We are a brand that sells to first-time pilots online, and we need a compact ducted camera quadcopter. It flies indoors and outdoors in calm air, at 5 to 35 °C. It sends live video to a phone and is flown with our existing 2.4 GHz hand remote. With the sticks released, it should hold its place over the floor. It should notice walls before it touches them, and the pilot should still see it at dusk.

Most returns come from parcel damage, broken propellers and flat batteries. The aircraft must arrive ready to fly. The owner must be able to change a propeller or battery without tools. Furniture met from the side must not reach the blades. The pilot aims the camera in flight, and a knock on it must not ruin the aiming mechanism.

| Need | Target or limit |
|---|---|
| Volume | 200,000 a year |
| Factory cost with battery | USD 14 at most |
| Size at any camera angle | 150 wide × 130 long × 55 mm high |
| Flying mass | 75 g at most |
| Lift at full throttle | 1 N in total |
| Hover on one charge | 0.08 h (4.8 min), at 17 W and 3.7 V nominal |
| Camera aim | 75° above level to 75° below, swept within 2 s |
| Walls noticed | at 0.5 m, ahead and to both sides |
| Charging | within 2 h from a 5 V micro USB lead |
| Parcel shock | 100 g in any direction, in the packing |
| Air freight of the battery | UN 38.3 |

# The design

## What the limits ask of each rotor

One newton of lift over four rotors is 0.25 N each. At the 75 g limit the aircraft weighs 0.74 N, which leaves a third in hand for climbing and steering. My first budget is 56 g; walls thick enough to fill reliably and the cell that hover needs bring the aircraft to about 69 g.

The parcel shock sets the structural loads. At 100 g, a battery of about 22 g pulls with 22 N, and a motor with its pod and propeller, about 4 g, with 4 N.

## Four rings inside 150 × 130 mm

A 42 mm propeller in a 47 mm duct leaves about 2.4 mm at the blade tips. With room for lights, each ring is 57 mm across.

The rotors stand 79 mm apart across and 56 mm apart lengthwise. Front and rear rings merge, and 22 mm stays free between left and right for the fuselage. A square pattern with the same gap would be 79 + 57 = 136 mm long, over the limit. Folding arms would add four hinges to an aircraft that already fits, so the frame is rigid.

Solid rings 5 mm wide and 8 mm tall would weigh about 27 g (817 mm² × 8 mm × 4 × 1.05 g/cm³). That is half the mass budget, so the rings are hollow. A lower frame forms the trough and an upper shell the rounded inlet lip. Thirteen screws from below join them, and a strip of 15 blue diodes lies in each ring.

## Motors chosen by cost

Brushless motors last longer, but each needs three leads and its own controller. The cost aim decides for 7 × 16 mm brushed coreless motors, with one transistor each.

At 19,000 rpm a volt, 2.2 A gives 2.2 × 60 / (2π × 19,000) = 1.1 mN m. At an estimated 50,000 rpm that is 5.8 W at the shaft. Lifting 0.25 N through a 42 mm disc takes 2.2 W in ideal flow, so the propeller may waste six tenths. The motor's own bushes carry the rotor.

Each motor grips in a slotted pod on three spokes, under a snap-on polypropylene cap. The propellers are polypropylene too, and press straight on the 0.8 mm shafts, so the owner can pull them off. Diagonal pairs turn the same way, which gives yaw without another mechanism.

## A battery that balances the nose

At 56 g, hover asks for 17 W × 0.08 h = 1.36 Wh, and a 400 mAh pouch cell would hold 1.48 Wh. But with that cell the aircraft already weighs about 64 g, so hover would take about 17 × (64/56)^1.5 = 21 W and last only 0.07 h. The pack therefore has a 600 mAh cell, which holds 2.22 Wh. It is 10 mm thick, and the lid squeezes a foam pad to 3 mm above it. It is bought with its protection board, which helps with the freight test.

The pack slides in from behind and reaches almost to the tail, against the weight of the camera ahead. The larger cell's extra 5 g lies 23 mm behind the middle and moves the balance back by about 5 × 23 / 69 = 1.7 mm, so some 3% of the weight passes from the front rotors to the rear ones. Rails on its lid run on three lugs a side, and a sprung tongue in its floor latches behind a ridge. The poles meet in a bought 12 A blade connector, with a dead way between plus and minus. The charger sits inside the pack, so a spare can charge while the first one flies.

## Turning the camera in a nose less than 30 mm wide

A motor on the pivot axis loses at once: 19 mm of motor beside a 17.6 mm head is already 36.6 mm. The 6 mm gear motor therefore lies across the nose behind the head and drives it through spur gears of 12, 42 and 24 teeth.

On 3.7 V it gives 20 mN m at 46 rpm, so 40 mN m at the last wheel before losses. The head needs about 2 mN m, nearly all of it friction on its right cheek.

A rigid drive would carry knocks into the teeth. A 5 N push up or down on the lens ring, 11.4 mm from the pivot, is 57 mN m, or 12 N on a tooth 1.2 mm wide. That is about 80 MPa, too much for moulded nylon. A silicone sponge washer between wheel and head slips at 6 mN m and holds a knock's force on the teeth to 1.25 N. The same washer presses the head against the right cheek, and that drag hides the gears' play. There is no position sensor: the pilot aims by the video.

## Mouldings at 200,000 a year

This volume pays for steel moulds, so every rigid plastic piece but the status window is injection moulded. The shells, head and battery case are ABS with walls of about 0.9 to 1.1 mm. The pinion, the last wheel and the gear case are PA6. The idler between them is acetal, so unlike plastics rub at both meshes and on its stub. Foams and the dark status window are die-cut from sheet.

## Sensing, leads and ribbons

The downward camera and the video module work out drift over the floor. Three sleeved infrared emitters look ahead and to both sides, and one receiver stands under the belly. The front beam dips 20°, so it passes under the head.

Motor leads run in a groove under one spoke of each pod and are soldered to the main board's edges. The nose has one 11-way plug. Its leads fold into a loop under the spine, long enough for the nose to draw forward about 55 mm while still plugged in. The camera's ribbon hangs in a loop behind the head.

## Building and repairing it

The head and gear case go into the belly tray together, already in mesh, and the nose cover closes over them. In the frame, motors come first, then caps, lights, side emitters and board. The nose is plugged in before the shell goes on, then slides home and takes two screws. Propellers and battery come last.

For service, the battery comes out first; then the same two screws and a snap tab free the nose. A new motor means removing the shell and soldering two leads.

## Check against the brief

- **Volume:** not shown. Moulds and bought parts suit 200,000 a year, but mould cavities and suppliers' output have to be planned.
- **Cost:** not costed; quotes must be held against the USD 14. Brushed motors, one transistor per rotor, snap caps and a tilt drive without a sensor serve it.
- **Size:** met. It is 136 mm wide, of 150. With the camera part-way through its tilt it is at worst 116 mm long, of 130, and 48 mm high, of 55.
- **Mass:** to be tested. It comes to about 69 g, 6 g under the limit. Of the 13 g over the first budget, about 8 g lie in walls thick enough to fill reliably and 5 g in the larger cell.
- **Lift:** to be tested; the motor torque allows 4 × 0.25 N.
- **Hover:** the power is missed, the time to be tested. At 69 g it takes about 17 × (69/56)^1.5 = 23 W, more than the brief's 17 W, and 2.22 Wh / 23 W gives 0.096 h. Mass or propeller losses must fall, or the buyer must be asked to allow 23 W.
- **Camera aim:** met, 94.5° up and 90° down against 75° each way. On the 3 V supply it turns at about 112°/s, so 150° takes 1.3 s of the 2 s allowed.
- **Walls:** to be tested; the beams are set for 0.8 m. A thin edge level with the aircraft can be missed, and below about 0.3 m the front beam can see the floor. Both need the front emitter moved to where a level beam clears the head.
- **Side guard:** met. The rings stand from 22 to 30 mm above the ground, and the blades turn within that height. From above and below the blades stay open to fingers. A yellow label on the battery's floor, just behind the latch that the owner presses at each change, therefore says to keep fingers, hair and eyes clear, and to take the battery out before touching a propeller. The manual must say the same. Warnings stop no finger, so this point stays open until a grille is drawn or a risk assessment shows that none is needed.
- **Changing propeller and battery:** to be tested. Neither needs a tool, but the pull on a tightly pressed propeller must suit fingers.
- **Charging:** to be tested. At 0.3 A, 600 mAh would take over 2 h with the final taper, so the charger gives 0.4 A: 1.5 h, about 1.7 h with the taper.
- **Parcel shock:** to be tested. The battery pulls with about 22 N, and the slim spokes see about 11 MPa.
- **Knock on the camera:** to be tested; the clutch protects the gears in the tilt direction only. Other blows meet the 3 mm trunnions, whose strength has yet to be worked out.
- **Air freight:** to be tested on the finished pack.
- **Arriving ready to fly:** not shown; the charge that freight allows, and what is left on arrival, must be settled.
- **Holding its place, remote and video links, visibility at dusk, 5 to 35 °C:** to be tested. The charger allows 0 to 45 °C.

Four weak spots stay open:

- The lens ring stands 0.9 mm ahead of the rotor rings when level, and the bezel about 3 mm ahead part-way through its tilt, so it can meet a wall first. The pivot must move back over 3 mm, or a bumper be added.
- A fall of 1 m flat on the feet brings 0.68 J, far more than the spokes can take elastically, and a broken spoke means a new frame. It needs sprung feet or tougher spokes.
- Brushes wear out. Their maker must state a life at 2.2 A.
- A step of the throttle may draw 12.5 A for a moment, just over the 12 A rating of cell and connector. The controller must hold it to 12 A.

design.py (build123d, millimetres) builds the pieces and their assembly, and ends with product, the parts list, where each made piece names the folder of its shop programs. Its other words: bodies: what moves as one, the first standing still; joins: how the copies of a body hold; joints: a tree, each at 0 in the pose drawn; after: joints that move first; holds_by: the pair that keeps a setting, or hand, or load; flexible: thin and springy; stops: copies that meet at the end of a range; couples: gears, screws, belts and cables; cables: drawn only; order: each copy with the way it comes from, and how far; show: about six seconds of the product at work; comes_out: pulls right out; limbs: a latch, tab or flap that bends as part of its piece; yearly: how many are made in a year; spec: the ratings, loads, sizes and flows of such a product; drives: what moves each axis; balances: it walks, flies, swims or balances; tolerances: datums, sizes and fits that matter, by piece. Part 1 of 3:

FILE: design.py
"""GT3 mini camera quadcopter. The nose points to -y, the aircraft's left is +x, the feet stand on z = 0."""
import functools
import math

from build123d import *

# ---- Mouldings and screws
WALL, STOUT_WALL, SLIM_WALL, DUCT_WALL, CASE_WALL, SKIN = 1.0, 1.1, 0.85, 0.95, 1.05, 0.9
LEAD_IN = 0.3  # chamfer on what enters a bore or seat
DRAFT, BORE_DRAFT = 0.7, 0.52
SCREW_D, SCREW_HEAD, SCREW_HEAD_H = 1.2, 2.3, 1.0  # thread-forming pan head screws
SCREW_LONG, SCREW_SHORT, WASHER_HEAD, WASHER_T = 5, 4, 3.8, 0.3
PILOT, CLEAR, COUNTERBORE, BOSS, STOUT_BOSS = 0.9, 1.4, 2.5, 2.6, 2.9
PILOT_SPARE = 0.6  # room beyond a screw's tip

# ---- Rotor pattern and guard rings
ROTOR_X, ROTOR_Y = 39.5, 28
# side, end, direction of the channel spoke, hand (1: anticlockwise from above), blade angle as drawn
ROTORS = {"front left": (1, -1, 120, -1, 45), "front right": (-1, -1, 60, 1, 129),
          "rear right": (-1, 1, 300, -1, 49), "rear left": (1, 1, 240, 1, 122)}
BORE_R, RING_R, RING_FOOT_R = 23.5, 28.5, 25.3
UNDER_Z, BORE_SEAM_Z, RIM_Z, RING_TOP_Z = 22, 26.3, 28.3, 30
LIP_R, EDGE_R, WAIST_R = 3.6, 1.2, 3.5
FAIRING_ANGLE = 120  # where each ring runs out straight to the fuselage
ROOT_X, TAIL_X, TAIL_Y, TAIL_LEAN = 14.6, 7, 53, 22
RING_SCREW_R, RING_SCREW_ANGLES, ROOT_SCREW_ANGLE = 26.25, (60, -40), 150
SEAT_Z, PAD_Z, BUMP_D, RING_BUMP_D, BUMP_SLOPE = 23, 24, 4, 4.4, 22  # screw head's seat, foot of the shell's boss, bump round the head
WAIST_SCREW_X, TAIL_SCREW_Y, TAIL_ROOF_Z = 29.7, 48.5, 33.4
STUD_X, STUD_R, STUD_H = 42.7, 2.3, 1.1  # dome under each waist
SIDE_IR_X, SIDE_IR_Z, SIDE_IR_D, SIDE_IR_L = 40.4, 25.9, 5, 8.6
DIMPLE_Y, DIMPLE_D, FOOT_DIMPLE_D, DIMPLE_H = 18, 2.2, 1.2, 0.25  # in the roof of the bay, and under each foot

# ---- Pods, spokes, caps, motors and propellers
MOTOR_D, MOTOR_L, MOTOR_Z, SHAFT_D, SHAFT_L = 7, 16, 22, 0.8, 6.5  # 716 coreless motor
POD_D, POD_LOW_D, POD_BORE, POD_TOP_Z, POD_PART_Z = 9.2, 8.85, 6.9, 19.5, 16
POD_FLOOR_Z, FOOT_D, FOOT_H, POD_SLOT, POD_LAND = 3.2, 3.8, 2.2, 2, 1.6
SPOKE_W, SPOKE_H, SPOKE_POD_Z, SPOKE_RING_Z, SPOKE_END_R = 1.1, 2.5, 17.8, 23.3, 24.6
CHANNEL_W, GROOVE_W, GROOVE_END_R = 3.6, 1.7, 26.6
PINCH_R, PINCH_L, PINCH_W = (9, 18), 1.2, 1.15  # ribs in the groove, which grip the two leads
BARB, BARB_W, BARB_H, BARB_PLAY = 0.5, 2.4, 2, 0.15
LOOP_FOOT_Z, CAP_ROOF_Z = POD_PART_Z - BARB_PLAY - SLIM_WALL, MOTOR_Z + 0.1
LOOP_W, LOOP_WINDOW, LOOP_GAP, LOOP_TOP_Z, CAP_HOLE, CAP_VENT = 5, 3, 0.1, 21.6, 3.6, 2.4
HUB_D, HUB_H, HUB_Z, HUB_SKIRT, HUB_BOSS, HUB_NECK, PROP_BORE = 7, 5.8, 24.4, 2.9, 2.8, 1.1, 0.75
# radius, leading edge, trailing edge, their heights over the hub's foot, thickness
BLADE = [(2.6, 1.3, -1.3, 2.5, 0.9, 1.1), (5, 2.0, -2.5, 3.1, 0.5, 1.0), (8, 2.5, -3.7, 3.4, 0.35, 0.95), (11, 2.8, -4.3, 3.5, 0.65, 0.9),
         (14.5, 2.8, -3.6, 3.5, 1.55, 0.85), (18, 2.5, -2.0, 3.45, 2.35, 0.8), (21, 2.0, -0.5, 3.35, 2.85, 0.7)]
ROTOR_RATED, ROTOR_PEAK = 0.0011, 0.0015  # N m at full throttle, which lifts 25 g a rotor, and at the 3 A of a step of the throttle
ROTOR_RPM = 50000
BLADE_EDGE, CAMBER = 0.45, 0.04  # blades thick enough to fill

# ---- Fuselage. Rows: y, half width at the foot, half width and height of the crease, height of the crown
SEAM_Y, SEAM_LEAN, NECK_X, FIT = -12, 2, 13, 0.15
SPINE = [(SEAM_Y - 0.3, 14.9, 11.1, 43.6, 45.7), (1, 15.2, 11, 42.1, 44.3), (14, 15.1, 10.7, 39.9, 42.1), (27, 14.9, 10.3, 37.6, 39.5),
         (40, 14.7, 9.8, 35, 36.4), (54, 14.4, 9.2, 31.9, 32.8)]
HOOD = [(-58, 11.9, 10.5, 41.6, 41.9), (-47, 13.4, 11, 44.4, 45.1), (-36, 14.3, 11.2, 45.3, 46.5), (-24, 14.6, 11.2, 44.9, 46.6),
        (SEAM_Y + 1, 14.5, 11.1, 43.5, 45.6)]
CREASE_R, SIDE_BULGE, TAIL_R = 1.3, 0.25, 1.2
# Saddle between two rings. Rows: x, front and rear end, height
SADDLE = [(12.2, -16, 29, 36.8), (14, -15.2, 23, 34.1), (16.2, -14.4, 18, 32.5), (20, -11.6, 12.1, 31.4), (25, -7.4, 7.4, 30.7), (31, -4.3, 4.3, 30.25),
          (38, -2.8, 2.8, 29.7)]
SADDLE_FOOT_Z = 29.1
BULKHEAD_BAND, BULKHEAD_X = 2.2, 9.4
WINDOW_Y, WINDOW_Z, WINDOW_SLOPE, WINDOW_W, WINDOW_L, WINDOW_T, WINDOW_RIM = 7, 42.5, 9.6, 10, 14.6, 0.3, 0.8
BUTTON_Y, BUTTON_Z, BUTTON_SLOPE, BUTTON_D, BUTTON_FLANGE_Z, BUTTON_PLAY = 30, 38.85, 13, 5, 36.2, 0.2
BUTTON_FLANGE_D, BUTTON_KEY, BUTTON_KEY_H, BUTTON_MOUTH = 6.8, 1.2, 1.4, 0.5
CUP_D, CUP_BORE, CUP_DEPTH, CUP_CORE = 5.5, 3.65, 1.1, 2.8  # the button is a cup over the plunger of its switch
BUTTON_LIFT = 0.4  # free over the flange, so that the shell never holds the switch down

# ---- Nose
NOSE_Y, HOOD_Z, BROW_R, CHEEK_EDGE, SHROUD_Z = -55.7, 30.1, 5, 1.2, 41
SLOT_X, SLOT_TOP_Y, SLOT_LOW_Y = 9.4, -36.9, -37.6
TAB_W, TAB_L, TAB_SLIT, TAB_SLIT_L, TAB_BARB = 8.2, 3.2, 0.6, 3.2, 0.45
BELLY_Z, BELLY_X, BELLY_LOW_X, SOCKET_Y, SOCKET_BACK_Y = 7.6, 13.3, 12.2, -4.8, -9.6
KEEL = [(-21.5, BELLY_Z), (-31, 14.6), (SLOT_LOW_Y, 19.2), (-47, 22.8), (-54.7, 25.7), (NOSE_Y + 0.1, 28.6)]  # y, z of the underside
SCOOP = [(-20.6, BELLY_Z), (-22.8, 13), KEEL[1]]
SCOOP_X, CHEEK_Y, CHEEK_X, EAR_W = 9, -47, 12.1, 3.6
CHEEK_SCREW, CHEEK_POST_Y, CHEEK_SEAT_Z = (10.6, -52.8), -51.5, 27.6
BELLY_SCREW, BELLY_SEAT_Z = (-5, -27.5), 30
DOWN_EYE, DOWN_EYE_HOLE = (-7, -15.6), (5.6, 4.4)
RECEIVER_AT, RECEIVER, RECEIVER_LENS, RECEIVER_EAR, RECEIVER_PITCH = (4.5, -20.65, 5.4), (5, 2.5, 6.8), 0.7, 1, 1.7  # its tip stands out under the belly
FRONT_IR, FRONT_IR_D, FRONT_IR_L = (-6.2, -33.3, 23.6), 4, 5.4  # looks ahead from the slot's lower right corner, beside the bezel's sweep
FRONT_IR_DIP = 20  # its narrow beam passes under the camera's head at every tilt
VIDEO_Y, VIDEO_Z, VIDEO_W, VIDEO_H, VIDEO_SLOT = -16, 15, 22, 22, 1
CAMERA_BASE, CAMERA_BASE_H, CAMERA_BARREL, CAMERA_H = 5.6, 2.2, 4.2, 4.8
RIDGE_W, RIDGE_L, RIDGE_Z, RIDGE_BEVEL, RAIL_X = 9, 0.8, 9.5, 0.3, 7.5  # catch of the battery's latch, and rails under its nose
SOCKET_MOUTH = 0.6  # lead-in of the battery's socket
NECK_CUT = [(-38.2, 31), (-38, 27), (-32, 23), (-15, 23), (-14.8, 31)]  # y, z: the neck's walls are low where the frame hides them

# ---- Camera head, about its pivot, with the lens along its own z
PIVOT_Y, PIVOT_Z, TILT = -46, 34.5, 90
TILT_UP = 94.5  # the upper stop lies back under the roof
HEAD_HALF, HEAD_BEVEL, HEAD_SEAM, HEAD_BACK, HEAD_SHOULDER, HEAD_FACE = 8.8, 3.2, -2, -7.4, 6.3, 11.3
BEZEL_R, RING_OD, RING_ID, LENS_SEAT, LENS_HOLE = 8.5, 14.3, 12.5, 10.2, 3.6
TRUNNION_D, TRUNNION_X, COLLAR_D, BEARING_D, BEARING_W, LEFT_BEARING_X = 3, 11.45, 4, 3.12, 5.2, 10.55
GATE_ROOM = 0.5  # the right trunnion is so much shorter, for the gate's stub on its tip
STOP_Y, STOP_REACH = PIVOT_Y + BEZEL_R, 8.9  # ribs that the bezel meets at both ends of its tilt, so far over and under the pivot
RIBBON_TAIL, RIBBON_SLOT, RIBBON_UP = 6.5, (8, 1.6), 3.7  # a tail of 12 ways at 0.5 mm pitch, and its slot

# ---- Tilt drive: a 700:1 gear motor, a 2:1 spur train and a slip clutch
MODULE, SHIFT, BACKLASH = 0.4, 0.3, 0.05
MESH_IN = 0.05  # the axles stand closer by half the bores' play, which the teeth push apart
PINION_TEETH, IDLER_TEETH, OUTPUT_TEETH = 12, 42, 24
GEAR_X, GEAR_W, PINION_W, GEAR_PLAY = 9.25, 1.2, 2.7, 0.1
STUB_D, IDLER_BORE, IDLER_HUB_D, IDLER_HUB_L, IDLER_RIM_R, OUTPUT_BORE, PINION_BORE = 2.7, 2.8, 4.6, 1.9, 7, 3.1, 1.98
GATE_PIT_D, GATE_PIT_H, OUTPUT_GATE_R, IDLER_GATE_R, PINION_GATE_R = 1, 0.25, 3.7, 2.15, 1.25  # pits in which the gates' stubs lie sunk
CLUTCH_OD, CLUTCH_T, CLUTCH_GAP = 6.8, 1.5, 1  # silicone sponge, squeezed by a third between the head and the output wheel
CLUTCH_MPA, CLUTCH_GRIP = 0.1, 0.8  # its pressure and friction: it slips at 6 mN m, and the head drags on the right cheek with 1.8
TILT_MOTOR_D, TILT_MOTOR_L, TILT_SHAFT_D, TILT_SHAFT_L, TILT_SHAFT_FLAT, TILT_RPM = 6, 19, 2, 2.8, 0.5, 46  # at its output, on 3.7 V
CASE_X, SLEEVE_L, SLEEVE_BORE, SLEEVE_LAND, WEB_R = 8.1, 5.5, 5.9, 2.5, 2
IDLER_ANGLE, MOTOR_ANGLE = -15, 13
LUG_SCREW, LUG_Z, LUG_T, LUG_W = (5.6, -29), 24.6, 1.2, 4
NOTCH_RIBS, NOTCH_FLOOR_Z, NOTCH_DEPTH, TONGUE_H = (-29, -23.8), 20.5, 1.8, 1.5  # two notched ribs of the tray locate the gear case
CLUTCH_TORQUE = CLUTCH_MPA * CLUTCH_GRIP * math.pi * (CLUTCH_OD ** 3 - TRUNNION_D ** 3) / 12 / 1000  # N m

# ---- Battery bay, battery and boards
BAY_X, BAY_Z, BAY_FRONT_Y, BAY_REAR_Y = 11.3, 24, -8.3, 42.6
LUG_X, LUG_L, LUG_H, LUG_PITCH, LUGS = 10.2, 8, 0.7, 15, 3  # a row of lugs along each side carries the pack's rails
LUG_RAMP, RAIL_RAMP, RAMP_L, PLUG_BEVEL = 0.35, 0.6, 2, 0.9  # lead-ins of lugs, rails and the pack's nose
PACK_X, PACK_Z, PACK_SEAM_Z, PACK_Y, PACK_CORNER_Y, PACK_RAKE = 12.8, 7.8, 20.75, -4.6, 46.4, 3
PLUG_X, PLUG_Y, PLUG_Z, DECK_X = 10.8, -8.1, 9.7, 10
PACK_SCREWS = [(s * x, y) for x, y in ((7.9, 0), (7, 46.3)) for s in (1, -1)]
LATCH_W, LATCH_ROOT_Y, LATCH_SLIT = 8, 7, 0.6
THUMB_SLOTS, THUMB_SLOT = (-2.6, -0.4, 1.8), (5.6, 1.3, 0.35)
LATCH_T, LATCH_HOOK, LATCH_SWING = 1.35, 0.65, 4.5
CELL, CELL_Y, CELL_Z, CELL_PLAY = (10, 20, 37.5), 4.3, 9.9, 0.25  # 102035 pouch with its protection board
CELL_BED_X, CELL_STOP_X, CELL_RIB_PITCH = 5, 7.5, 18  # ribs all round it
CELL_FOAM, CELL_FOAM_IN = (13, 26, 4), 0.5  # a pad that the lid squeezes to 3 mm, and how far it is drawn into the cell
LABEL, LABEL_Y = (20, 28, 0.1), 24  # warning on the flat of the pack's floor, between latch and finger ridge
BOARD_T, BOARD_W, BOARD_Y, BOARD_L, BOARD_Z = 0.8, 22, -10.9, 46.9, 27.3
BOARD_HOLES, BOARD_HOLE = [(-7.5, 0), (7.5, 26), (-7.5, 26)], 1.5  # two screws and a peg
PACK_BOARD_W, PACK_BOARD_H, PACK_BOARD_Y, PACK_BOARD_Z, USB_X = 17.9, 10.8, -4.1, 11.8, 4.1
# Blade battery connector, 3 ways at 2.5 mm pitch: plus, a dead way that parts the poles, and minus
CONNECTOR_X, CONNECTOR_Y, CONNECTOR_W, CONNECTOR_H, CONTACT_PITCH = -4.3, (-9.7, -7.4), 7.8, 4.4, 2.5
CONTACT_Y, CONTACT_Z, CONTACT_T, CONTACT_H, CONTACT_L, CONTACT_PIN, CONTACT_HOLE = -8.9, 20.4, 0.5, 2.4, 2.6, 1, 1.3
CONTACT_X = [CONNECTOR_X + k * CONTACT_PITCH for k in (-1, 0, 1)]
NOTCH_X, NOTCH_Z = [CONNECTOR_X + s * (CONNECTOR_W / 2 + 0.4) for s in (-1, 1)], CONTACT_Z - CONNECTOR_H / 2 - 0.6
SOCKET_AT, SOCKET_PINS, SOCKET_PITCH = (0, -5), 11, 1.25  # 1.25 mm wire-to-board header
SWITCH_W, SWITCH_H, SWITCH_BODY_H, SWITCH_BUTTON, SWITCH_TRAVEL = 6, 5, 3.5, 3.5, 0.25
STRIP_R, STRIP_T, STRIP_Z, STRIP_W, LEDS, LED_STEP, LED = BORE_R + DUCT_WALL + 0.02, 0.15, 24.05, 2.2, 15, 16.5, (0.6, 2, 1.4)
STRIP_ARC, STRIP_MIDDLE = (LEDS - 1) * LED_STEP + 8, 18.5  # each of a ring's screws stands midway between two diodes
PAD_X, PAD_PITCH, PAD_HOLE = 9.6, 2.1, 0.8  # holes for the leads, along both edges of the main board
PAD_Y = {"front motor": 3.4, "front strip": 7.6, "emitter": 11.8, "rear strip": 16, "rear motor": 20.2}
AERIAL_AT, AERIAL_L, AERIAL_H = (-4.4, 24.4), 31, 5
BAROMETER_AT, BAROMETER, FOAM_W, FOAM_T, EMITTER_LEGS = (3.4, 0.4), (2.5, 2, 0.95), 4, 2.5, 3
CELL_PADS, CELL_HOLE, SENSOR_PAD = [(-5.3, 14), (-1.8, 14)], 1.3, (1.3, 15.2)  # x, z of the cell's leads and its thermistor's on the battery board


def polar(r, angle, about=(0, 0)):
    return about[0] + r * math.cos(math.radians(angle)), about[1] + r * math.sin(math.radians(angle))


def tan(angle):
    return math.tan(math.radians(angle))


def both_sides(points):
    """A closed outline from its +x half."""
    return [*points, *[(-x, y) for x, y in reversed(points)]]


def round_rings(angles, ends=(1, -1)):
    """Screw places on the rings; the angles are those of the rear left ring."""
    return [(s * x, e * y) for x, y in (polar(RING_SCREW_R, a, (ROTOR_X, ROTOR_Y)) for a in angles) for s in (1, -1) for e in ends]


CENTRES = [(s * ROTOR_X, e * ROTOR_Y) for s, e, *_ in ROTORS.values()]
POD_PLACES = [Location((s * ROTOR_X, e * ROTOR_Y, 0), (0, 0, a)) for s, e, a, *_ in ROTORS.values()]
ROOT_SCREWS = round_rings([ROOT_SCREW_ANGLE], [1]) + [(WAIST_SCREW_X, 0), (-WAIST_SCREW_X, 0)]
SHELL_SCREWS = round_rings(RING_SCREW_ANGLES) + ROOT_SCREWS
EAR_SCREWS = round_rings([ROOT_SCREW_ANGLE], [-1])
LEAD_HOLES = {(name, s): [(s * PAD_X, y), (s * PAD_X, y + PAD_PITCH)][::-1 if name.startswith("rear") else 1] for name, y in PAD_Y.items() for s in (1, -1)}  # plus, minus
PACK_TOP_Z, PACK_SEAT_Z = BAY_Z - FIT, BAY_Z - FIT - SCREW_HEAD_H - 0.2
EAR_Z, TAIL_SEAT_Z = UNDER_Z - 1.05, BAY_Z + SCREW_HEAD_H
LUG_ENDS, RAIL_Z = [BAY_REAR_Y - k * LUG_PITCH for k in range(LUGS)], UNDER_Z + LUG_H + 0.1
IDLER_AT = polar(MODULE * (OUTPUT_TEETH + IDLER_TEETH) / 2 - MESH_IN, IDLER_ANGLE, (PIVOT_Y, PIVOT_Z))
MOTOR_AT = polar(MODULE * (IDLER_TEETH + PINION_TEETH) / 2 - MESH_IN, MOTOR_ANGLE, IDLER_AT)
STUB_END_X = GEAR_X + IDLER_HUB_L + GEAR_PLAY
FRONT_IR_PLANE = Plane(FRONT_IR, (0, 0, 1), (0, -1, 0)).rotated((FRONT_IR_DIP, 0, 0))
ON_X = Plane.YZ  # sketches of the side view: y to the right, z up
LOW = (Align.CENTER, Align.CENTER, Align.MIN)


# ---------------------------------------------------------------- Shapes that several pieces share
def between(lower, z0, upper, z1):
    """A ruled solid from one polygon at z0 to another at z1."""
    return Solid.make_loft([Wire.make_polygon([(x, y, z) for x, y in points]) for points, z in ((lower, z0), (upper, z1))], True)


def block(x0, x1, y0, y1, root, end, draft=0.0):
    """A rib or pocket of these sizes at its free end, growing by the draft toward its root."""
    corners = lambda g: [(min(x0, x1) - g, min(y0, y1) - g), (max(x0, x1) + g, min(y0, y1) - g), (max(x0, x1) + g, max(y0, y1) + g), (min(x0, x1) - g, max(y0, y1) + g)]
    return between(corners(abs(end - root) * tan(draft)), root, corners(0), end)


def peg(at, d, root, end, draft=0.0):
    """A boss or hole of diameter d at its free end, growing by the draft toward its root."""
    plane, height = Plane((*at, root), x_dir=(1, 0, 0), z_dir=(0, 0, end - root)), abs(end - root)
    return Solid.make_cone(d / 2 + height * tan(draft), d / 2, height, plane) if draft else Solid.make_cylinder(d / 2, height, plane)


def flare(at, d, mouth, depth):
    """The lead-in of a bore of diameter d; depth has the sign of the way in."""
    return peg(at, d - 0.1, mouth - math.copysign(0.1, depth), mouth + depth + math.copysign(0.05, depth), 45)


def dimple(at, d, face):
    """A shallow dish in a face that looks down."""
    return peg(at, d - 2 * DIMPLE_H, face - 0.1, face + DIMPLE_H, 45)


def pilot(at, mouth, seat):
    """The cored hole for a screw whose head bears at seat; it runs on past the mouth."""
    way = math.copysign(1, mouth - seat)
    return peg(at, PILOT, mouth - way * 0.5, seat + way * (SCREW_LONG + PILOT_SPARE), BORE_DRAFT)


def across(points, x0, x1):
    """A side view (y, z) drawn out from x0 to x1."""
    return Solid.extrude(Face(Wire.make_polygon([(x0, y, z) for y, z in points])), (x1 - x0, 0, 0))


def along_x(at, d, x0, x1):
    return Solid.make_cylinder(d / 2, abs(x1 - x0), Plane((min(x0, x1), *at), z_dir=(1, 0, 0)))


def turned(points):
    """An outline (r, z) turned about z."""
    return Solid.revolve(Face(Wire.make_polygon([(r, 0, z) for r, z in points])), 360, Axis.Z)


def fairing_y(r, x):
    """Where the straight run-out of a ring of radius r crosses x."""
    px, py = polar(r, FAIRING_ANGLE, (ROTOR_X, ROTOR_Y))
    return py - (px - x) * tan(FAIRING_ANGLE - 90)


def ring_plan(r, z, tail=None):
    """Plan of the four rings at radius r, with waists and run-outs; given a tail, with the stern drawn in by so much more."""
    inset, rear = RING_R - r, (ROTOR_X, ROTOR_Y)
    waist_x = ROTOR_X + math.sqrt((RING_R + WAIST_R) ** 2 - ROTOR_Y ** 2)
    leave, join = polar(r, FAIRING_ANGLE, rear), polar(r, -math.degrees(math.asin(ROTOR_Y / (RING_R + WAIST_R))), rear)
    front = lambda p: (p[0], -p[1])
    root = (NECK_X - 2, fairing_y(r, NECK_X - 2))
    stern = [root] if tail is None else [(ROOT_X - inset / 4, fairing_y(r, ROOT_X - inset / 4)), (TAIL_X - inset / 8 - tail / 5, TAIL_Y - inset / 4 - tail)]
    with BuildLine() as plan:
        for s in (1, -1):
            side = lambda *points: [(s * x, y, z) for x, y in points]
            Polyline(*side(front(root), front(leave)))
            ThreePointArc(*side(front(leave), (ROTOR_X + r, -ROTOR_Y), front(join)))
            ThreePointArc(*side(front(join), (waist_x - WAIST_R - inset, 0), join))
            ThreePointArc(*side(join, (ROTOR_X + r, ROTOR_Y), leave))
            Polyline(*side(leave, *stern))
        for x, y in (front(root), stern[-1]):
            Line((x, y, z), (-x, y, z))
    return Wire(plan.edges())


def hull(rows, foot, inset=0.0):
    """The crowned fuselage lofted through its rows; with an inset, the room inside it, open below."""
    sections = []
    for y, wide, crease, shoulder, crown in rows:
        lean = (wide - crease) / (shoulder - foot)
        low = foot - inset
        wide, crease = wide - inset * math.hypot(1, lean) + inset * lean, crease - inset * (1.03 - 0.8 * lean)
        shoulder, crown = shoulder - inset * 0.9, crown - inset * 1.02
        with BuildSketch() as section:
            with BuildLine():
                Line((-wide, low), (wide, low))
                for s in (1, -1):
                    ThreePointArc((s * wide, low), (s * ((wide + crease) / 2 + SIDE_BULGE * lean * 3), (low + shoulder) / 2), (s * crease, shoulder))
                ThreePointArc((crease, shoulder), (0, crown), (-crease, shoulder))
            make_face()
            fillet([v for v in section.vertices() if abs(v.Y - shoulder) < 0.01], CREASE_R - inset)
        sections.append(Plane.XZ.offset(-y) * section.wire())
    return Solid.make_loft(sections)


def saddle(side, inset=0.0):
    """The blend that rises from a waist to the fuselage."""
    sections = []
    for x, front, rear, top in SADDLE:
        x, foot, top = side * (x - inset * 0.4), SADDLE_FOOT_Z - inset, top - inset * 1.05
        ends = [(x, front + inset / 3, foot), (x, rear - inset / 3, foot)]
        sections.append(Wire([Edge.make_three_point_arc(ends[0], (x, (front + rear) / 2, top), ends[1]), Edge.make_line(ends[1], ends[0])]))
    return Solid.make_loft(sections)


# ---------------------------------------------------------------- Lower frame
def spoke_top(r):
    return SPOKE_POD_Z + (r - POD_D / 2) * (SPOKE_RING_Z - SPOKE_POD_Z) / (BORE_R - POD_D / 2)


def spoke_bar(r0, r1, width, top, bottom):
    """A bar along +x whose upper and lower faces lie so far under the spoke's sloping back."""
    points = [(r0, spoke_top(r0) - bottom), (r1, spoke_top(r1) - bottom), (r1, spoke_top(r1) - top), (r0, spoke_top(r0) - top)]
    return Solid.extrude(Face(Wire.make_polygon([(r, -width / 2, z) for r, z in points])), (0, width, 0))


@functools.cache
def pod():
    """A motor pod with its foot, barbs and three spokes; the channel spoke points along +x."""
    with BuildPart() as part:
        with BuildSketch(Plane.XZ) as outline:
            Polygon((0, 0), (FOOT_D / 2, 0), (FOOT_D / 2, FOOT_H), (POD_LOW_D / 2, FOOT_H), (POD_D / 2, POD_PART_Z),
                    (POD_D / 2 - 0.05, POD_TOP_Z), (0, POD_TOP_Z), align=None)
            fillet([v for v in outline.vertices() if v.X > 1 and v.Y < 0.1 or v.X > 4 and v.Y < FOOT_H + 0.1], 1.2)
        revolve(axis=Axis.Z)
        with PolarLocations(0, 3):
            add(spoke_bar(MOTOR_D / 2 + 0.2, SPOKE_END_R, SPOKE_W, 0, SPOKE_H))
        add(spoke_bar(MOTOR_D / 2 + 0.2, SPOKE_END_R, CHANNEL_W, 0, SPOKE_H))
        with BuildSketch(Plane.XZ):
            Polygon((POD_D / 2 - 0.4, POD_PART_Z), (POD_D / 2 + BARB, POD_PART_Z), (POD_D / 2 + BARB, POD_PART_Z + 0.5),
                    (POD_D / 2 - 0.4, POD_PART_Z + BARB_H), align=None)
        barb = extrude(amount=BARB_W / 2, both=True, mode=Mode.PRIVATE)
        with PolarLocations(0, 3, start_angle=60):
            add(barb)
        add(pod_bore(), mode=Mode.SUBTRACT)
        with PolarLocations(0, 3):
            add(pod_slot(), mode=Mode.SUBTRACT)
        with PolarLocations(0, 3, start_angle=60):  # seats under the motor, which leave room for its leads
            add(block(2.3, POD_BORE / 2 + 0.2, -WALL / 2, WALL / 2, POD_FLOOR_Z - 0.2, MOTOR_Z - MOTOR_L, DRAFT))
        add([peg((0, 0), FOOT_D - 2 * WALL - 0.4, POD_FLOOR_Z + 1, WALL + 0.3, 2), dimple((0, 0), FOOT_DIMPLE_D, 0)], mode=Mode.SUBTRACT)
    return part.part


def pod_bore():
    """A straight land grips the foot of the motor's can; the cap steadies its head."""
    foot, mouth = MOTOR_Z - MOTOR_L, POD_TOP_Z - 0.4
    land, loose = foot + POD_LAND, MOTOR_D / 2 + 0.02
    wide = loose + (mouth - land) * tan(BORE_DRAFT)
    return turned([(0, POD_FLOOR_Z), (POD_BORE / 2 - 0.05, POD_FLOOR_Z), (POD_BORE / 2, foot), (POD_BORE / 2, land), (loose, land + 0.3), (wide, mouth),
                   (wide + 0.3, POD_TOP_Z + 0.1), (0, POD_TOP_Z + 0.1)])


def pod_slot():
    return block(POD_BORE / 2 - 0.35, POD_D, -POD_SLOT / 2, POD_SLOT / 2, 0, SPOKE_POD_Z - SPOKE_H - 0.4, DRAFT)


def lead_way():
    """The groove under a channel spoke with its pinching ribs, and the hole by which it enters the frame."""
    ribs = [block(r - PINCH_L / 2, r + PINCH_L / 2, s * PINCH_W / 2, s * GROOVE_W, 0, RIM_Z) for r in PINCH_R for s in (1, -1)]
    return [spoke_bar(POD_BORE / 2 - 0.2, BORE_R + DUCT_WALL + 0.2, GROOVE_W, WALL, SPOKE_H + 1).cut(*ribs),
            block(BORE_R + DUCT_WALL, GROOVE_END_R, -GROOVE_W / 2, GROOVE_W / 2, UNDER_Z - 2, PAD_Z + 1)]


def bay(grow=0.0):
    """The battery's recess under the frame, which opens out to the full width at the tail."""
    plan = both_sides([(BAY_X + grow, BAY_FRONT_Y - grow), (BAY_X + grow, BAY_REAR_Y - grow * 0.4), (BAY_X + 1 + grow * 0.4, BAY_REAR_Y + 1 - grow),
                       (ROOT_X + 1 + grow, BAY_REAR_Y + 1 - grow), (ROOT_X + 1 + grow, TAIL_Y + 1 + grow)])
    return between(plan, UNDER_Z - 1 - grow, plan, BAY_Z + grow)


def nose_gap(grow, root, end):
    return block(-NECK_X - grow, NECK_X + grow, -70, SEAM_Y + grow, root, end, DRAFT)


@functools.cache
def frame_body(inset=0.0):
    """The frame's outside; with an inset, the room within."""
    flare = (RING_R - RING_FOOT_R) / (RIM_Z - UNDER_Z)
    radius = lambda z: RING_FOOT_R + (z - UNDER_Z) * flare - inset * math.hypot(1, flare)
    low, high = UNDER_Z + inset, RIM_Z + inset
    body = Solid.make_loft([ring_plan(radius(z), z, 0.85 * inset) for z in (low, high)], True)
    return body.cut(bay(inset), nose_gap(inset, UNDER_Z - 1, RIM_Z + 1))


def tail_plan(inset):
    """All that lies ahead of the tail's three facets."""
    corner = fairing_y(RING_R, ROOT_X)
    return both_sides([(80, -70), (80, 70), (ROOT_X + 1, 70), (ROOT_X - inset * 0.3, corner - inset * 1.05), (TAIL_X - inset * 0.35, TAIL_Y - inset)])


def emitter_way(side):
    with BuildPart() as way:
        add(along_x((0, SIDE_IR_Z), SIDE_IR_D + 0.1, side * (SIDE_IR_X + 1.1), side * (SIDE_IR_X + 13)))
        add(block(side * (SIDE_IR_X + 1.1), side * (SIDE_IR_X + 13), -SIDE_IR_D / 2 - 0.05, SIDE_IR_D / 2 + 0.05, SIDE_IR_Z, RIM_Z + 2))
    return way.part


def lug_windows():
    """Steel reaches down through the bay's roof to form the top of each lug, with the ramp at its rear end."""
    top = UNDER_Z + LUG_H
    return [across([(y - LUG_L, top), (y - RAMP_L, top), (y, top - LUG_RAMP), (y, BAY_Z + 2), (y - LUG_L, BAY_Z + 2)], s * LUG_X, s * BAY_X) for y in LUG_ENDS for s in (1, -1)]


def lug(side, end):
    plan = [(side * x, y) for x, y in ((LUG_X, end - LUG_L), (BAY_X + 0.3, end - LUG_L), (BAY_X + 0.3, end), (LUG_X + LUG_RAMP, end), (LUG_X, end - 1))]
    return between(plan, UNDER_Z, plan, UNDER_Z + LUG_H)


def wire_gate():
    return block(-BOARD_W / 2, BOARD_W / 2, SEAM_Y - 1, SEAM_Y + WALL + 0.5, RIM_Z + 1, BAY_Z + SKIN, DRAFT)


def contact_window():
    """Locates the bay connector's housing all round; its blades pass by three slots."""
    housing = block(CONNECTOR_X - CONNECTOR_W / 2 - 0.1, CONNECTOR_X + CONNECTOR_W / 2 + 0.1, CONNECTOR_Y[0] - 0.1, CONNECTOR_Y[1] + 0.1, BAY_Z + 2, UNDER_Z - 1, DRAFT)
    return housing.fuse(*[block(x - CONTACT_T, x + CONTACT_T, CONTACT_Y, CONNECTOR_Y[1] + CONTACT_L + 0.3, BAY_Z + 2, BAY_Z - 0.5, DRAFT) for x in CONTACT_X])


def strip_stop(side, end):
    """A rib on the duct's wall, against which the light strip's outer end is laid."""
    rib = block(BORE_R + 0.3, STRIP_R + 0.6, 0, SKIN, UNDER_Z + 0.5, BORE_SEAM_Z - 0.2).rotate(Axis.Z, STRIP_MIDDLE + STRIP_ARC / 2 + 0.3).translate((ROTOR_X, ROTOR_Y, 0))
    rib = rib if side > 0 else rib.mirror(Plane.YZ)
    return rib if end > 0 else rib.mirror(Plane.XZ)


def make_lower_frame():
    deck = BAY_Z + SKIN
    with BuildPart() as frame:
        add(frame_body())
        add(frame_body(SKIN), mode=Mode.SUBTRACT)
        add(wire_gate(), mode=Mode.SUBTRACT)
        with Locations(*CENTRES):  # duct walls, which back the light strips over their whole height
            add(turned([(BORE_R - 1, UNDER_Z + 0.3), (BORE_R + WALL + 0.5, UNDER_Z + 0.3), (BORE_R + WALL + 0.5, UNDER_Z + 1.1), (BORE_R + DUCT_WALL + 3 * tan(DRAFT), BORE_SEAM_Z - 3),
                        (BORE_R + DUCT_WALL, BORE_SEAM_Z), (BORE_R - 1, BORE_SEAM_Z)]))
        add([strip_stop(s, e) for s, e, *_ in ROTORS.values()])
        bumps = Part() + [peg(at, RING_BUMP_D, PAD_Z, UNDER_Z) for at in round_rings(RING_SCREW_ANGLES)]
        slope = turned([(RING_FOOT_R + 0.2, UNDER_Z - 1), (RING_R + 1, UNDER_Z - 1), (RING_R + 1, UNDER_Z + 4 * tan(BUMP_SLOPE)), (RING_FOOT_R + 0.2, UNDER_Z + 0.2 * tan(BUMP_SLOPE))])
        add([bumps.cut(*[slope.translate((*at, 0)) for at in CENTRES]), *[peg(at, RING_BUMP_D, PAD_Z, UNDER_Z) for at in ROOT_SCREWS]])
        add([peg(at, RING_BUMP_D, RIM_Z, PAD_Z, 1) - frame_body(WALL / 2) for at in round_rings(RING_SCREW_ANGLES)])
        add([peg(at, (STOUT_BOSS if at in ROOT_SCREWS else BOSS) + 0.1, RIM_Z + 1, PAD_Z, DRAFT) for at in SHELL_SCREWS], mode=Mode.SUBTRACT)
        add([peg(at, STOUT_BOSS + 0.4, UNDER_Z + 0.3, PAD_Z - 0.6) for at in EAR_SCREWS])
        add([peg(at, STOUT_BOSS + 0.1, RIM_Z + 1, PAD_Z - 0.6, DRAFT) for at in EAR_SCREWS], mode=Mode.SUBTRACT)
        add([peg(at, 2 * BORE_R - 0.06, RIM_Z, UNDER_Z - 1, DRAFT) for at in CENTRES], mode=Mode.SUBTRACT)
        with Locations(*POD_PLACES):
            add(pod())
            add(lead_way(), mode=Mode.SUBTRACT)
        for s in (1, -1):  # studs, emitter cradles, floor ribs and battery lugs
            add(Solid.make_sphere((STUD_R ** 2 + STUD_H ** 2) / (2 * STUD_H), Plane((s * STUD_X, 0, UNDER_Z + (STUD_R ** 2 - STUD_H ** 2) / (2 * STUD_H))))
                & peg((s * STUD_X, 0), 8, UNDER_Z - 2, UNDER_Z + 0.2))
            add(block(s * (SIDE_IR_X + 2), s * (SIDE_IR_X + 5), -3, 3, UNDER_Z + 0.5, SIDE_IR_Z - 1.4))
            add(emitter_way(s), mode=Mode.SUBTRACT)
            add([block(s * (BAY_X + 0.5), s * x, y - WALL / 2, y + WALL / 2, UNDER_Z + 0.5, BAY_Z - 0.3) for x, y in ((21, 11.5), (16.2, 20))])
            add([lug(s, y) for y in LUG_ENDS])
        add(peg((0, DIMPLE_Y), DIMPLE_D + 1, deck - 0.2, deck + DIMPLE_H, 45))
        add([*lug_windows(), contact_window(), dimple((0, DIMPLE_Y), DIMPLE_D, BAY_Z)], mode=Mode.SUBTRACT)
        add([peg(at, BOSS + 0.4, deck - 0.2, BOARD_Z, DRAFT) for at in [*BOARD_HOLES, (BOARD_HOLES[1][0], 0), (0, BUTTON_Y)]])  # posts under the board and its switch
        add(peg(BOARD_HOLES[2], BOARD_HOLE - 0.2, BOARD_Z, BOARD_Z + BOARD_T))
        add([peg(at, PILOT + 0.05, BOARD_Z + 1, BAY_Z - 1) for at in BOARD_HOLES[:2]], mode=Mode.SUBTRACT)
        add(peg((0, TAIL_SCREW_Y), BUMP_D + 0.3, deck - 0.2, TAIL_SEAT_Z + 1))
        add(block(-BAY_X + 1.5, BAY_X - 1.5, BAY_REAR_Y + 1.2, BAY_REAR_Y + 1.2 + WALL, deck - 0.2, deck + 1))
        add([block(x - WALL / 2, x + WALL / 2, BAY_REAR_Y + 1.5, TAIL_Y - 1.3, deck - 0.2, deck + 1) for x in (-4.5, 4.5)])
        add(block(-BAY_X + 1.5, BAY_X - 1.5, BAY_REAR_Y + 1.4, BAY_REAR_Y + 2, BAY_Z - 1, BAY_Z + 0.2), mode=Mode.SUBTRACT)  # seam across the tail
        add([peg(at, COUNTERBORE, UNDER_Z - 1, SEAT_Z) for at in SHELL_SCREWS] + [peg((0, TAIL_SCREW_Y), COUNTERBORE, BAY_Z - 1, TAIL_SEAT_Z)], mode=Mode.SUBTRACT)
        add([peg(at, CLEAR, UNDER_Z - 1, RIM_Z) for at in [*SHELL_SCREWS, *EAR_SCREWS, (0, TAIL_SCREW_Y)]], mode=Mode.SUBTRACT)
    return frame.part


def cap_windows():
    return [block(POD_D / 2 - 0.6, POD_D, -LOOP_WINDOW / 2, LOOP_WINDOW / 2, MOTOR_Z + 2, POD_PART_Z - BARB_PLAY, DRAFT).rotate(Axis.Z, a) for a in (60, 180, 300)]


def make_motor_cap():
    """Shuts the motor in its pod; three loops snap over the pod's barbs."""
    inner, low = POD_D / 2 + LOOP_GAP, LOOP_FOOT_Z
    with BuildPart() as cap:
        add(turned([(inner, low), (inner + SLIM_WALL, low), (inner + SLIM_WALL - 0.1, LOOP_TOP_Z - 1), (POD_D / 2 - 0.2, LOOP_TOP_Z + 0.3),
                    (POD_D / 2 - 0.2, POD_TOP_Z), (inner - 0.06, POD_TOP_Z)]))
        add(Part() + [block(1, POD_D, -LOOP_W / 2, LOOP_W / 2, low, MOTOR_Z, DRAFT).rotate(Axis.Z, a) for a in (60, 180, 300)], mode=Mode.INTERSECT)
        add(cap_windows(), mode=Mode.SUBTRACT)
        with BuildSketch(Plane.XZ) as section:
            Polygon((MOTOR_D / 2 + 0.05, POD_TOP_Z), (POD_D / 2, POD_TOP_Z), (POD_D / 2 - 0.05, CAP_ROOF_Z + SLIM_WALL), (CAP_HOLE / 2, CAP_ROOF_Z + SLIM_WALL),
                    (CAP_HOLE / 2, CAP_ROOF_Z), (MOTOR_D / 2 + 0.03, CAP_ROOF_Z), align=None)
            fillet(section.vertices().group_by(Axis.Y)[-1].sort_by(Axis.X)[-1], 0.7)
        revolve(axis=Axis.Z)
        with PolarLocations(0, 3):
            add(cap_vent(), mode=Mode.SUBTRACT)
    return cap.part


def cap_vent():
    return block(CAP_HOLE / 2 + 1, POD_D, -CAP_VENT / 2, CAP_VENT / 2, MOTOR_Z + 2, MOTOR_Z - 1.2)


def blade_arc(row, lift, edge, past=0.0):
    """Three points of a blade's section: lift above the camber line in the middle, edge above it at both ends."""
    r, lead, trail, lead_z, trail_z, _ = row
    slope = (lead_z - trail_z) / (lead - trail)
    return [(r, lead + past, lead_z + edge + past * slope * 0.7), (r, (lead + trail) / 2, (lead_z + trail_z) / 2 + CAMBER * (lead - trail) + lift),
            (r, trail - past, trail_z + edge - past * slope * 1.3)]


def make_propeller_a():
    """Turns anticlockwise, seen from above."""
    with BuildPart() as prop:
        with BuildSketch(Plane.XZ):
            with BuildLine():
                Polyline((0.7, HUB_H), (0, HUB_H), (0, 0), (HUB_D / 2, 0), (HUB_D / 2, HUB_SKIRT))
                TangentArc((HUB_D / 2, HUB_SKIRT), (0.7, HUB_H), tangent=(0, 1))
            make_face()
        revolve(axis=Axis.Z)
        sections = []
        for row in BLADE:
            back, face = blade_arc(row, row[5] / 2, BLADE_EDGE / 2), blade_arc(row, -row[5] / 2, -BLADE_EDGE / 2)
            sections.append(Wire([Edge.make_three_point_arc(*back), Edge.make_line(back[2], face[2]), Edge.make_three_point_arc(*face[::-1]), Edge.make_line(face[0], back[0])]))
        with PolarLocations(0, 2):
            add(Solid.make_loft(sections))
        add(turned([(HUB_BOSS / 2, -1), (HUB_D / 2 - 0.75, -1), (HUB_D / 2 - 0.85, HUB_SKIRT), (HUB_BOSS / 2 + 0.1, HUB_H - 1.4)]), mode=Mode.SUBTRACT)
        with PolarLocations(0, 2):
            add(block(HUB_BOSS / 2 - 0.2, HUB_D / 2 - 0.6, -0.35, 0.35, HUB_H - 1.35, 1.5))
        tip = MOTOR_Z + SHAFT_L - HUB_Z + 0.3
        add(peg((0, 0), HUB_BOSS - 0.1, 0.5, -HUB_NECK, 1))
        add(turned([(0, -HUB_NECK), (0.7, -HUB_NECK), (PROP_BORE / 2, 0.4 - HUB_NECK), (PROP_BORE / 2, tip), (0, tip)]), mode=Mode.SUBTRACT)
        add(peg((0, 0), 0.7, HUB_H + 0.1, HUB_H - 0.4, 20), mode=Mode.SUBTRACT)
    return prop.part


def make_propeller_b():
    """Turns clockwise."""
    with BuildPart() as prop:
        add(mirror(make_propeller_a(), Plane.XZ, mode=Mode.PRIVATE))
    return prop.part


# ---------------------------------------------------------------- Upper shell
WINDOW_PLANE = Plane((0, WINDOW_Y, WINDOW_Z), x_dir=(1, 0, 0), z_dir=(0, tan(WINDOW_SLOPE), 1))


@functools.cache
def wing(inset=0.0):
    """The four ring lips as one plate; with an inset, the room under it."""
    with BuildPart() as plate:
        with BuildSketch(Plane.XY.offset(BORE_SEAM_Z - inset)):
            add(Face(ring_plan(RING_R - inset, 0)))
            with Locations(*CENTRES):
                Circle(BORE_R + inset, mode=Mode.SUBTRACT)
        extrude(amount=RING_TOP_Z - BORE_SEAM_Z)
        top = plate.faces().sort_by(Axis.Z)[-1]
        fillet([e for w in top.inner_wires() for e in w.edges()], LIP_R - inset)
        fillet(plate.faces().sort_by(Axis.Z)[-1].outer_wire().edges(), EDGE_R - inset)
    return plate.part


@functools.cache
def spine(inset=0.0):
    rise = 20
    facets = between(tail_plan(inset * 1.08 - 2 * tan(TAIL_LEAN)), RIM_Z - 2, tail_plan(inset * 1.08 + rise * tan(TAIL_LEAN)), RIM_Z + rise)
    body = hull(SPINE, RIM_Z, inset) & facets
    if inset:
        return body
    return body.fillet(TAIL_R, [e for e in body.edges() if e.center().Y > 44 and e.center().Z > RIM_Z + 0.3])


def seam_y(z):
    return SEAM_Y + (z - RING_TOP_Z) * tan(SEAM_LEAN)


def ahead_of_seam(shift, foot):
    return across([(-70, foot), (seam_y(foot) + shift, foot), (seam_y(50) + shift, 50), (-70, 50)], -20, 20)


def shell_room(inset):
    """The rings' lips and the saddles are thinner than the spine."""
    thin = inset * SKIN / WALL
    with BuildPart() as room:
        add([wing(thin), spine(inset), saddle(1, thin), saddle(-1, thin)])
        add(block(-NECK_X - inset, NECK_X + inset, -70, SEAM_Y + inset, RIM_Z - 5, 50), mode=Mode.SUBTRACT)
        add(ahead_of_seam(inset, RING_TOP_Z - inset), mode=Mode.SUBTRACT)
    return room.part


def below_rim():
    """All under the parting but the ducts' walls."""
    return block(-80, 80, -70, 70, 15, RIM_Z).cut(*[peg(at, 2 * (BORE_R + 1.85 * WALL), 14, RIM_Z + 1) for at in CENTRES])


def bulkhead_opening():
    top = SPINE[0][4] - BULKHEAD_BAND
    points = both_sides([(NECK_X - 0.6, RIM_Z - 1), (BULKHEAD_X, top - 2.2), (TAB_W / 2 + 1, top)])
    return Solid.extrude(Face(Wire.make_polygon([(x, SEAM_Y - 1, z) for x, z in points])), (0, WALL + 1.7, 0))


def on_window(w, length, z0, z1, r):
    """A rounded rectangle that stands upright on the window's sloping seat."""
    with BuildSketch(WINDOW_PLANE.offset(z0)) as outline:
        RectangleRounded(w, length, r)
    return Solid.extrude(outline.sketch.face(), (0, 0, z1 - z0))


def boss_nose(at):
    """What the lead-in takes off a boss that passes a light strip."""
    return turned([(BOSS / 2 - LEAD_IN - 0.1, PAD_Z - 0.1), (BOSS / 2 + 0.2, PAD_Z - 0.1), (BOSS / 2 + 0.2, PAD_Z + LEAD_IN + 0.2)]).translate((*at, 0))


def make_upper_shell():
    with BuildPart() as shell:
        add([wing(), spine(), saddle(1), saddle(-1)])
        add(block(-NECK_X, NECK_X, -70, SEAM_Y, RIM_Z - 5, 50), mode=Mode.SUBTRACT)
        add(ahead_of_seam(0, RING_TOP_Z + 0.02), mode=Mode.SUBTRACT)  # ledges under the nose cover
        add(shell_room(WALL), mode=Mode.SUBTRACT)
        add(below_rim(), mode=Mode.SUBTRACT)
        add(bulkhead_opening(), mode=Mode.SUBTRACT)
        add(on_window(WINDOW_W + 3.2, WINDOW_L + 3.2, -WALL, 0.5, 1.5) & spine(WALL / 2))
        add(on_window(WINDOW_W + 2 * WINDOW_RIM, WINDOW_L + 2 * WINDOW_RIM, 0, 3, 1.2), mode=Mode.SUBTRACT)
        add(on_window(WINDOW_W - 2.4, WINDOW_L - 2.4, -3, 1, 0.8), mode=Mode.SUBTRACT)
        add(peg((0, BUTTON_Y), BUTTON_D + 2 * WALL + 0.4, BUTTON_FLANGE_Z + BUTTON_LIFT, BUTTON_Z + 2) & spine(WALL / 2))
        add(peg((0, BUTTON_Y), BUTTON_D + 2 * BUTTON_PLAY, BUTTON_FLANGE_Z - 1, BUTTON_Z + 2), mode=Mode.SUBTRACT)
        add([button_key(BUTTON_PLAY, BUTTON_FLANGE_Z - 1, 20), flare((0, BUTTON_Y), BUTTON_D + 2 * BUTTON_PLAY, BUTTON_FLANGE_Z + BUTTON_LIFT, BUTTON_MOUTH)], mode=Mode.SUBTRACT)
        roof = RING_TOP_Z - SKIN + 0.12
        bosses = [(at, PAD_Z, roof if at[1] else roof + 0.5) for at in SHELL_SCREWS] + [(at, PAD_Z - 0.6, roof) for at in EAR_SCREWS] + [((0, TAIL_SCREW_Y), TAIL_SEAT_Z + 1, TAIL_ROOF_Z)]
        add([peg(at, BOSS if at in round_rings(RING_SCREW_ANGLES) else STOUT_BOSS, top, foot, DRAFT) for at, foot, top in bosses])
        add([boss_nose(at) for at in round_rings(RING_SCREW_ANGLES)], mode=Mode.SUBTRACT)
        add([block(s * (SIDE_IR_X + 2), s * (SIDE_IR_X + 10.8), -1.5, 1.5, roof, SIDE_IR_Z + SIDE_IR_D / 2 + 0.1) for s in (1, -1)])  # pads over the side emitters
        add([block(s * WAIST_SCREW_X, s * (SIDE_IR_X - 0.5), -WALL / 2 - 0.1, WALL / 2 + 0.1, roof + 0.5, RIM_Z) for s in (1, -1)])  # ribs along the waists
        add([block(x - 0.65, x + 0.65, y, y + math.copysign(4.8, y), roof, RIM_Z + 0.1) for x, y in round_rings([ROOT_SCREW_ANGLE])])  # and under the run-outs
        add([peg(at, PILOT, foot - 0.5, top - 0.5, BORE_DRAFT) for at, foot, top in bosses], mode=Mode.SUBTRACT)  # cored to the wall
    return shell.part


def button_key(play, low, taper):
    return block(-BUTTON_KEY / 2 - play, BUTTON_KEY / 2 + play, BUTTON_Y - BUTTON_FLANGE_D / 2 - play * 2, BUTTON_Y - BUTTON_D / 2 + 0.3, low, BUTTON_FLANGE_Z + BUTTON_KEY_H + play * 2.5, taper) \
        & block(-3, 3, BUTTON_Y - BUTTON_FLANGE_D / 2 - play * 2, BUTTON_Y, 30, 40)

def make_power_button():
    """A cup that stands over the switch's plunger; its key runs into a funnel of the shell, which turns the sloping top in line with the spine."""
    switch_top = BOARD_Z + BOARD_T + SWITCH_H
    with BuildPart() as button:
        add(peg((0, BUTTON_Y), BUTTON_D, BUTTON_FLANGE_Z - 0.1, BUTTON_Z + 2))
        split(bisect_by=Plane((0, BUTTON_Y, BUTTON_Z), z_dir=(0, tan(BUTTON_SLOPE), 1)), keep=Keep.BOTTOM)
        chamfer(button.faces().sort_by(Axis.Z)[-1].edges(), 0.2)
        add(peg((0, BUTTON_Y), BUTTON_FLANGE_D, BUTTON_FLANGE_Z - WALL, BUTTON_FLANGE_Z))
        add(button_key(0, BUTTON_FLANGE_Z - 0.1, 10) & peg((0, BUTTON_Y), BUTTON_FLANGE_D - 0.2, 30, 40))
        add(peg((0, BUTTON_Y), CUP_D, BUTTON_FLANGE_Z - 0.5, switch_top - CUP_DEPTH, DRAFT))
        add([peg((0, BUTTON_Y), CUP_BORE, switch_top - 2, switch_top), peg((0, BUTTON_Y), CUP_CORE, switch_top - 2, BUTTON_Z - 1.3, DRAFT),
             flare((0, BUTTON_Y), CUP_BORE, switch_top - CUP_DEPTH, 0.2)], mode=Mode.SUBTRACT)
    return button.part


def make_status_window():
    with BuildPart() as window:
        with BuildSketch():
            RectangleRounded(WINDOW_W, WINDOW_L, 0.5)
        extrude(amount=WINDOW_T)
    return window.part


# ---------------------------------------------------------------- Nose
def cheek_bevel(inset):
    """All but the bevels at the front of the cheeks."""
    x = CHEEK_X + 0.4 - CHEEK_EDGE - inset * 1.4
    return both_sides([(x - 2, NOSE_Y - 2), (x + 12, NOSE_Y + 12), (x + 12, 0)])


@functools.cache
def hood(inset=0.0):
    with BuildPart() as body:
        with BuildSketch(ON_X) as side:
            Polygon((NOSE_Y + inset - 0.05, HOOD_Z - 2), (0, HOOD_Z - 2), (0, 50), (-42, 50 - inset * 1.2), (NOSE_Y + inset + 0.15, 41.6 - inset * 0.6), align=None)
            fillet(side.vertices().sort_by(Axis.X)[1], BROW_R - inset)
        extrude(amount=20, both=True)
        add(hull(HOOD, HOOD_Z, inset), mode=Mode.INTERSECT)
        add(between(cheek_bevel(inset), HOOD_Z - 2, cheek_bevel(inset + 1.5), 50), mode=Mode.INTERSECT)
    return body.part


def camera_slot(y, root, end):
    """Its sides have their size at the pivot's height, where the head's collar bears on the right one."""
    with BuildPart() as slot:
        with BuildSketch(Plane.XY.offset(end)):
            with Locations((0, y)):
                RectangleRounded(2 * (SLOT_X - (PIVOT_Z - end) * tan(DRAFT)), 40, 0.8, align=(Align.CENTER, Align.MAX))
        extrude(amount=root - end, taper=-DRAFT)
    return slot.part


def bearing_leads(way):
    """Chamfers that steer the head down between the tray's bearings (way -1), and the cover's over it (way 1)."""
    corner = lambda x, s: [(x - s * 0.1, PIVOT_Z - way * 0.1), (x + s * (LEAD_IN + 0.1), PIVOT_Z - way * 0.1), (x - s * 0.1, PIVOT_Z + way * (LEAD_IN + 0.1) * 2)]
    return [Solid.extrude(Face(Wire.make_polygon([(u, PIVOT_Y - BEARING_W / 2 - 0.3, z) for u, z in corner(x, s)])), (0, BEARING_W + 0.6, 0))
            for x, s in ((LEFT_BEARING_X, 1), (-SLOT_X, -1))]


def tab_slits():
    return [block(s * TAB_W / 2, s * (TAB_W / 2 + TAB_SLIT), SEAM_Y - TAB_SLIT_L, SEAM_Y + 2, 41, 48) for s in (1, -1)]


def make_nose_cover():
    under = SPINE[0][4] - BULKHEAD_BAND - 0.05  # top of the tab, under the spine's bulkhead
    with BuildPart() as cover:
        add(hood())
        add(hood(SKIN), mode=Mode.SUBTRACT)
        add(ahead_of_seam(-FIT, HOOD_Z - 1), mode=Mode.INTERSECT)
        posts = [block(s * (SLOT_X - 1), s * 16, NOSE_Y, CHEEK_POST_Y, 47, HOOD_Z, DRAFT) for s in (1, -1)]
        posts += [block(-SLOT_X + 1, -16, PIVOT_Y - BEARING_W / 2, PIVOT_Y + BEARING_W / 2, 47, PIVOT_Z + 0.05, DRAFT), peg(BELLY_SCREW, BOSS, 47, BELLY_SEAT_Z + 1, DRAFT)]
        posts += [block(s * (SLOT_X - 1), s * 16, CHEEK_POST_Y - 1, SLOT_TOP_Y + 0.5, 47, SHROUD_Z, DRAFT) for s in (1, -1)]  # inner walls of the cheeks
        posts += [block(-STOUT_WALL / 2, STOUT_WALL / 2, SLOT_TOP_Y - 1, SLOT_TOP_Y + 3, 47, PIVOT_Z + STOP_REACH, DRAFT)]  # the tilt's upper stop
        posts += [block(LEFT_BEARING_X + 0.1, 16, PIVOT_Y - BEARING_W / 2, PIVOT_Y + BEARING_W / 2, 47, PIVOT_Z + 0.05, DRAFT)]  # upper half of the left bearing
        add([post & hood(WALL / 2) & block(-20, 20, -60, 0, HOOD_Z, 50) for post in posts])
        add(camera_slot(SLOT_TOP_Y, 48, HOOD_Z - 1), mode=Mode.SUBTRACT)
        add([along_x((PIVOT_Y, PIVOT_Z), BEARING_D, -TRUNNION_X - 0.1, TRUNNION_X + 0.1), *bearing_leads(1)], mode=Mode.SUBTRACT)
        add(tab_slits(), mode=Mode.SUBTRACT)
        seam, catch = seam_y(under) - FIT, seam_y(under) + WALL + 0.1
        add(across([(seam - 1, under + 1.6), (seam - WALL, under - WALL), (seam + TAB_L, under - WALL), (seam + TAB_L, under - 0.3), (catch + 0.7, under + TAB_BARB),
                    (catch, under + TAB_BARB), (catch, under), (seam, under), (seam, under + 1.6)], -TAB_W / 2, TAB_W / 2))
        add([pilot((s * CHEEK_SCREW[0], CHEEK_SCREW[1]), HOOD_Z, CHEEK_SEAT_Z) for s in (1, -1)], mode=Mode.SUBTRACT)
        add(pilot(BELLY_SCREW, BELLY_SEAT_Z + 1, BELLY_SEAT_Z), mode=Mode.SUBTRACT)
    return cover.part


def keel_line(inset):
    """The underside along the middle, from the socket to the front of the cheeks, moved inward."""
    line = [Vector(y, z) for y, z in [(SOCKET_Y + 1, BELLY_Z), *SCOOP, *KEEL[2:], (NOSE_Y, HOOD_Z + 1)]]
    normals = [(b - a).normalized().rotate(Axis.Z, -90) for a, b in zip(line, line[1:])]
    moves = [normals[0], *[(a + b) / (1 + a.dot(b)) for a, b in zip(normals, normals[1:])], normals[-1]]
    return [((p + m * inset).X, (p + m * inset).Y) for p, m in zip(line, moves)]


def neck_plan(inset):
    return both_sides([(CHEEK_X - inset, NOSE_Y - 1), (NECK_X - FIT - inset, CHEEK_Y), (NECK_X - FIT - inset, SOCKET_Y + 2)])


def tray_room(inset):
    line = keel_line(inset)
    walls = between(neck_plan(NECK_X - FIT - BELLY_LOW_X + inset), BELLY_Z, neck_plan(inset + 0.1), HOOD_Z + 1)
    return across([*line, (line[0][0], line[-1][1])], -20, 20) & walls


def behind_socket():
    return across([(SOCKET_Y, BELLY_Z), (SOCKET_Y - 0.2, UNDER_Z + 1), (30, UNDER_Z + 1), (30, BELLY_Z)], -20, 20)


def eye_hole():
    with BuildPart() as hole:
        with BuildSketch(Plane.XY.offset(BELLY_Z - 1)):
            with Locations(DOWN_EYE):
                SlotOverall(*DOWN_EYE_HOLE, rotation=90)
        extrude(amount=STOUT_WALL + 1.1)
    return hole.part


def receiver_slot():
    x, y, _ = RECEIVER_AT
    return block(x - RECEIVER[0] / 2 - 0.1, x + RECEIVER[0] / 2 + 0.1, y - RECEIVER[1] / 2 - RECEIVER_LENS - 0.1, y + RECEIVER[1] / 2 + 0.05, BELLY_Z - 1, SCOOP[1][1] + 2)


def socket_mouth():
    """Chamfers on the sides of the battery's socket."""
    inner = lambda z: BELLY_LOW_X - CASE_WALL + (z - BELLY_Z) * (NECK_X - FIT - 0.1 - BELLY_LOW_X) / (HOOD_Z + 1 - BELLY_Z)
    corner = lambda s, z: [(s * (inner(z) - 0.1), SOCKET_Y - 2 * SOCKET_MOUTH - 0.4), (s * (inner(z) + SOCKET_MOUTH + 0.1), SOCKET_Y + 0.2), (s * (inner(z) - 0.1), SOCKET_Y + 0.2)]
    return [between(corner(s, z0), z0, corner(s, z1), z1) for s in (1, -1) for z0, z1 in [(BELLY_Z + CASE_WALL, UNDER_Z + 1)]]


def cheek_pockets(grow=0.0):
    x, y = CHEEK_SCREW
    d, top = SCREW_HEAD + 0.1 + grow, CHEEK_SEAT_Z + 2 * grow
    return [peg((s * x, y), d, 22, top, DRAFT) + block(s * (SLOT_X - 1), s * x, y - d / 2 + 0.05, y + d / 2 - 0.05, 22, top, DRAFT) for s in (1, -1)]
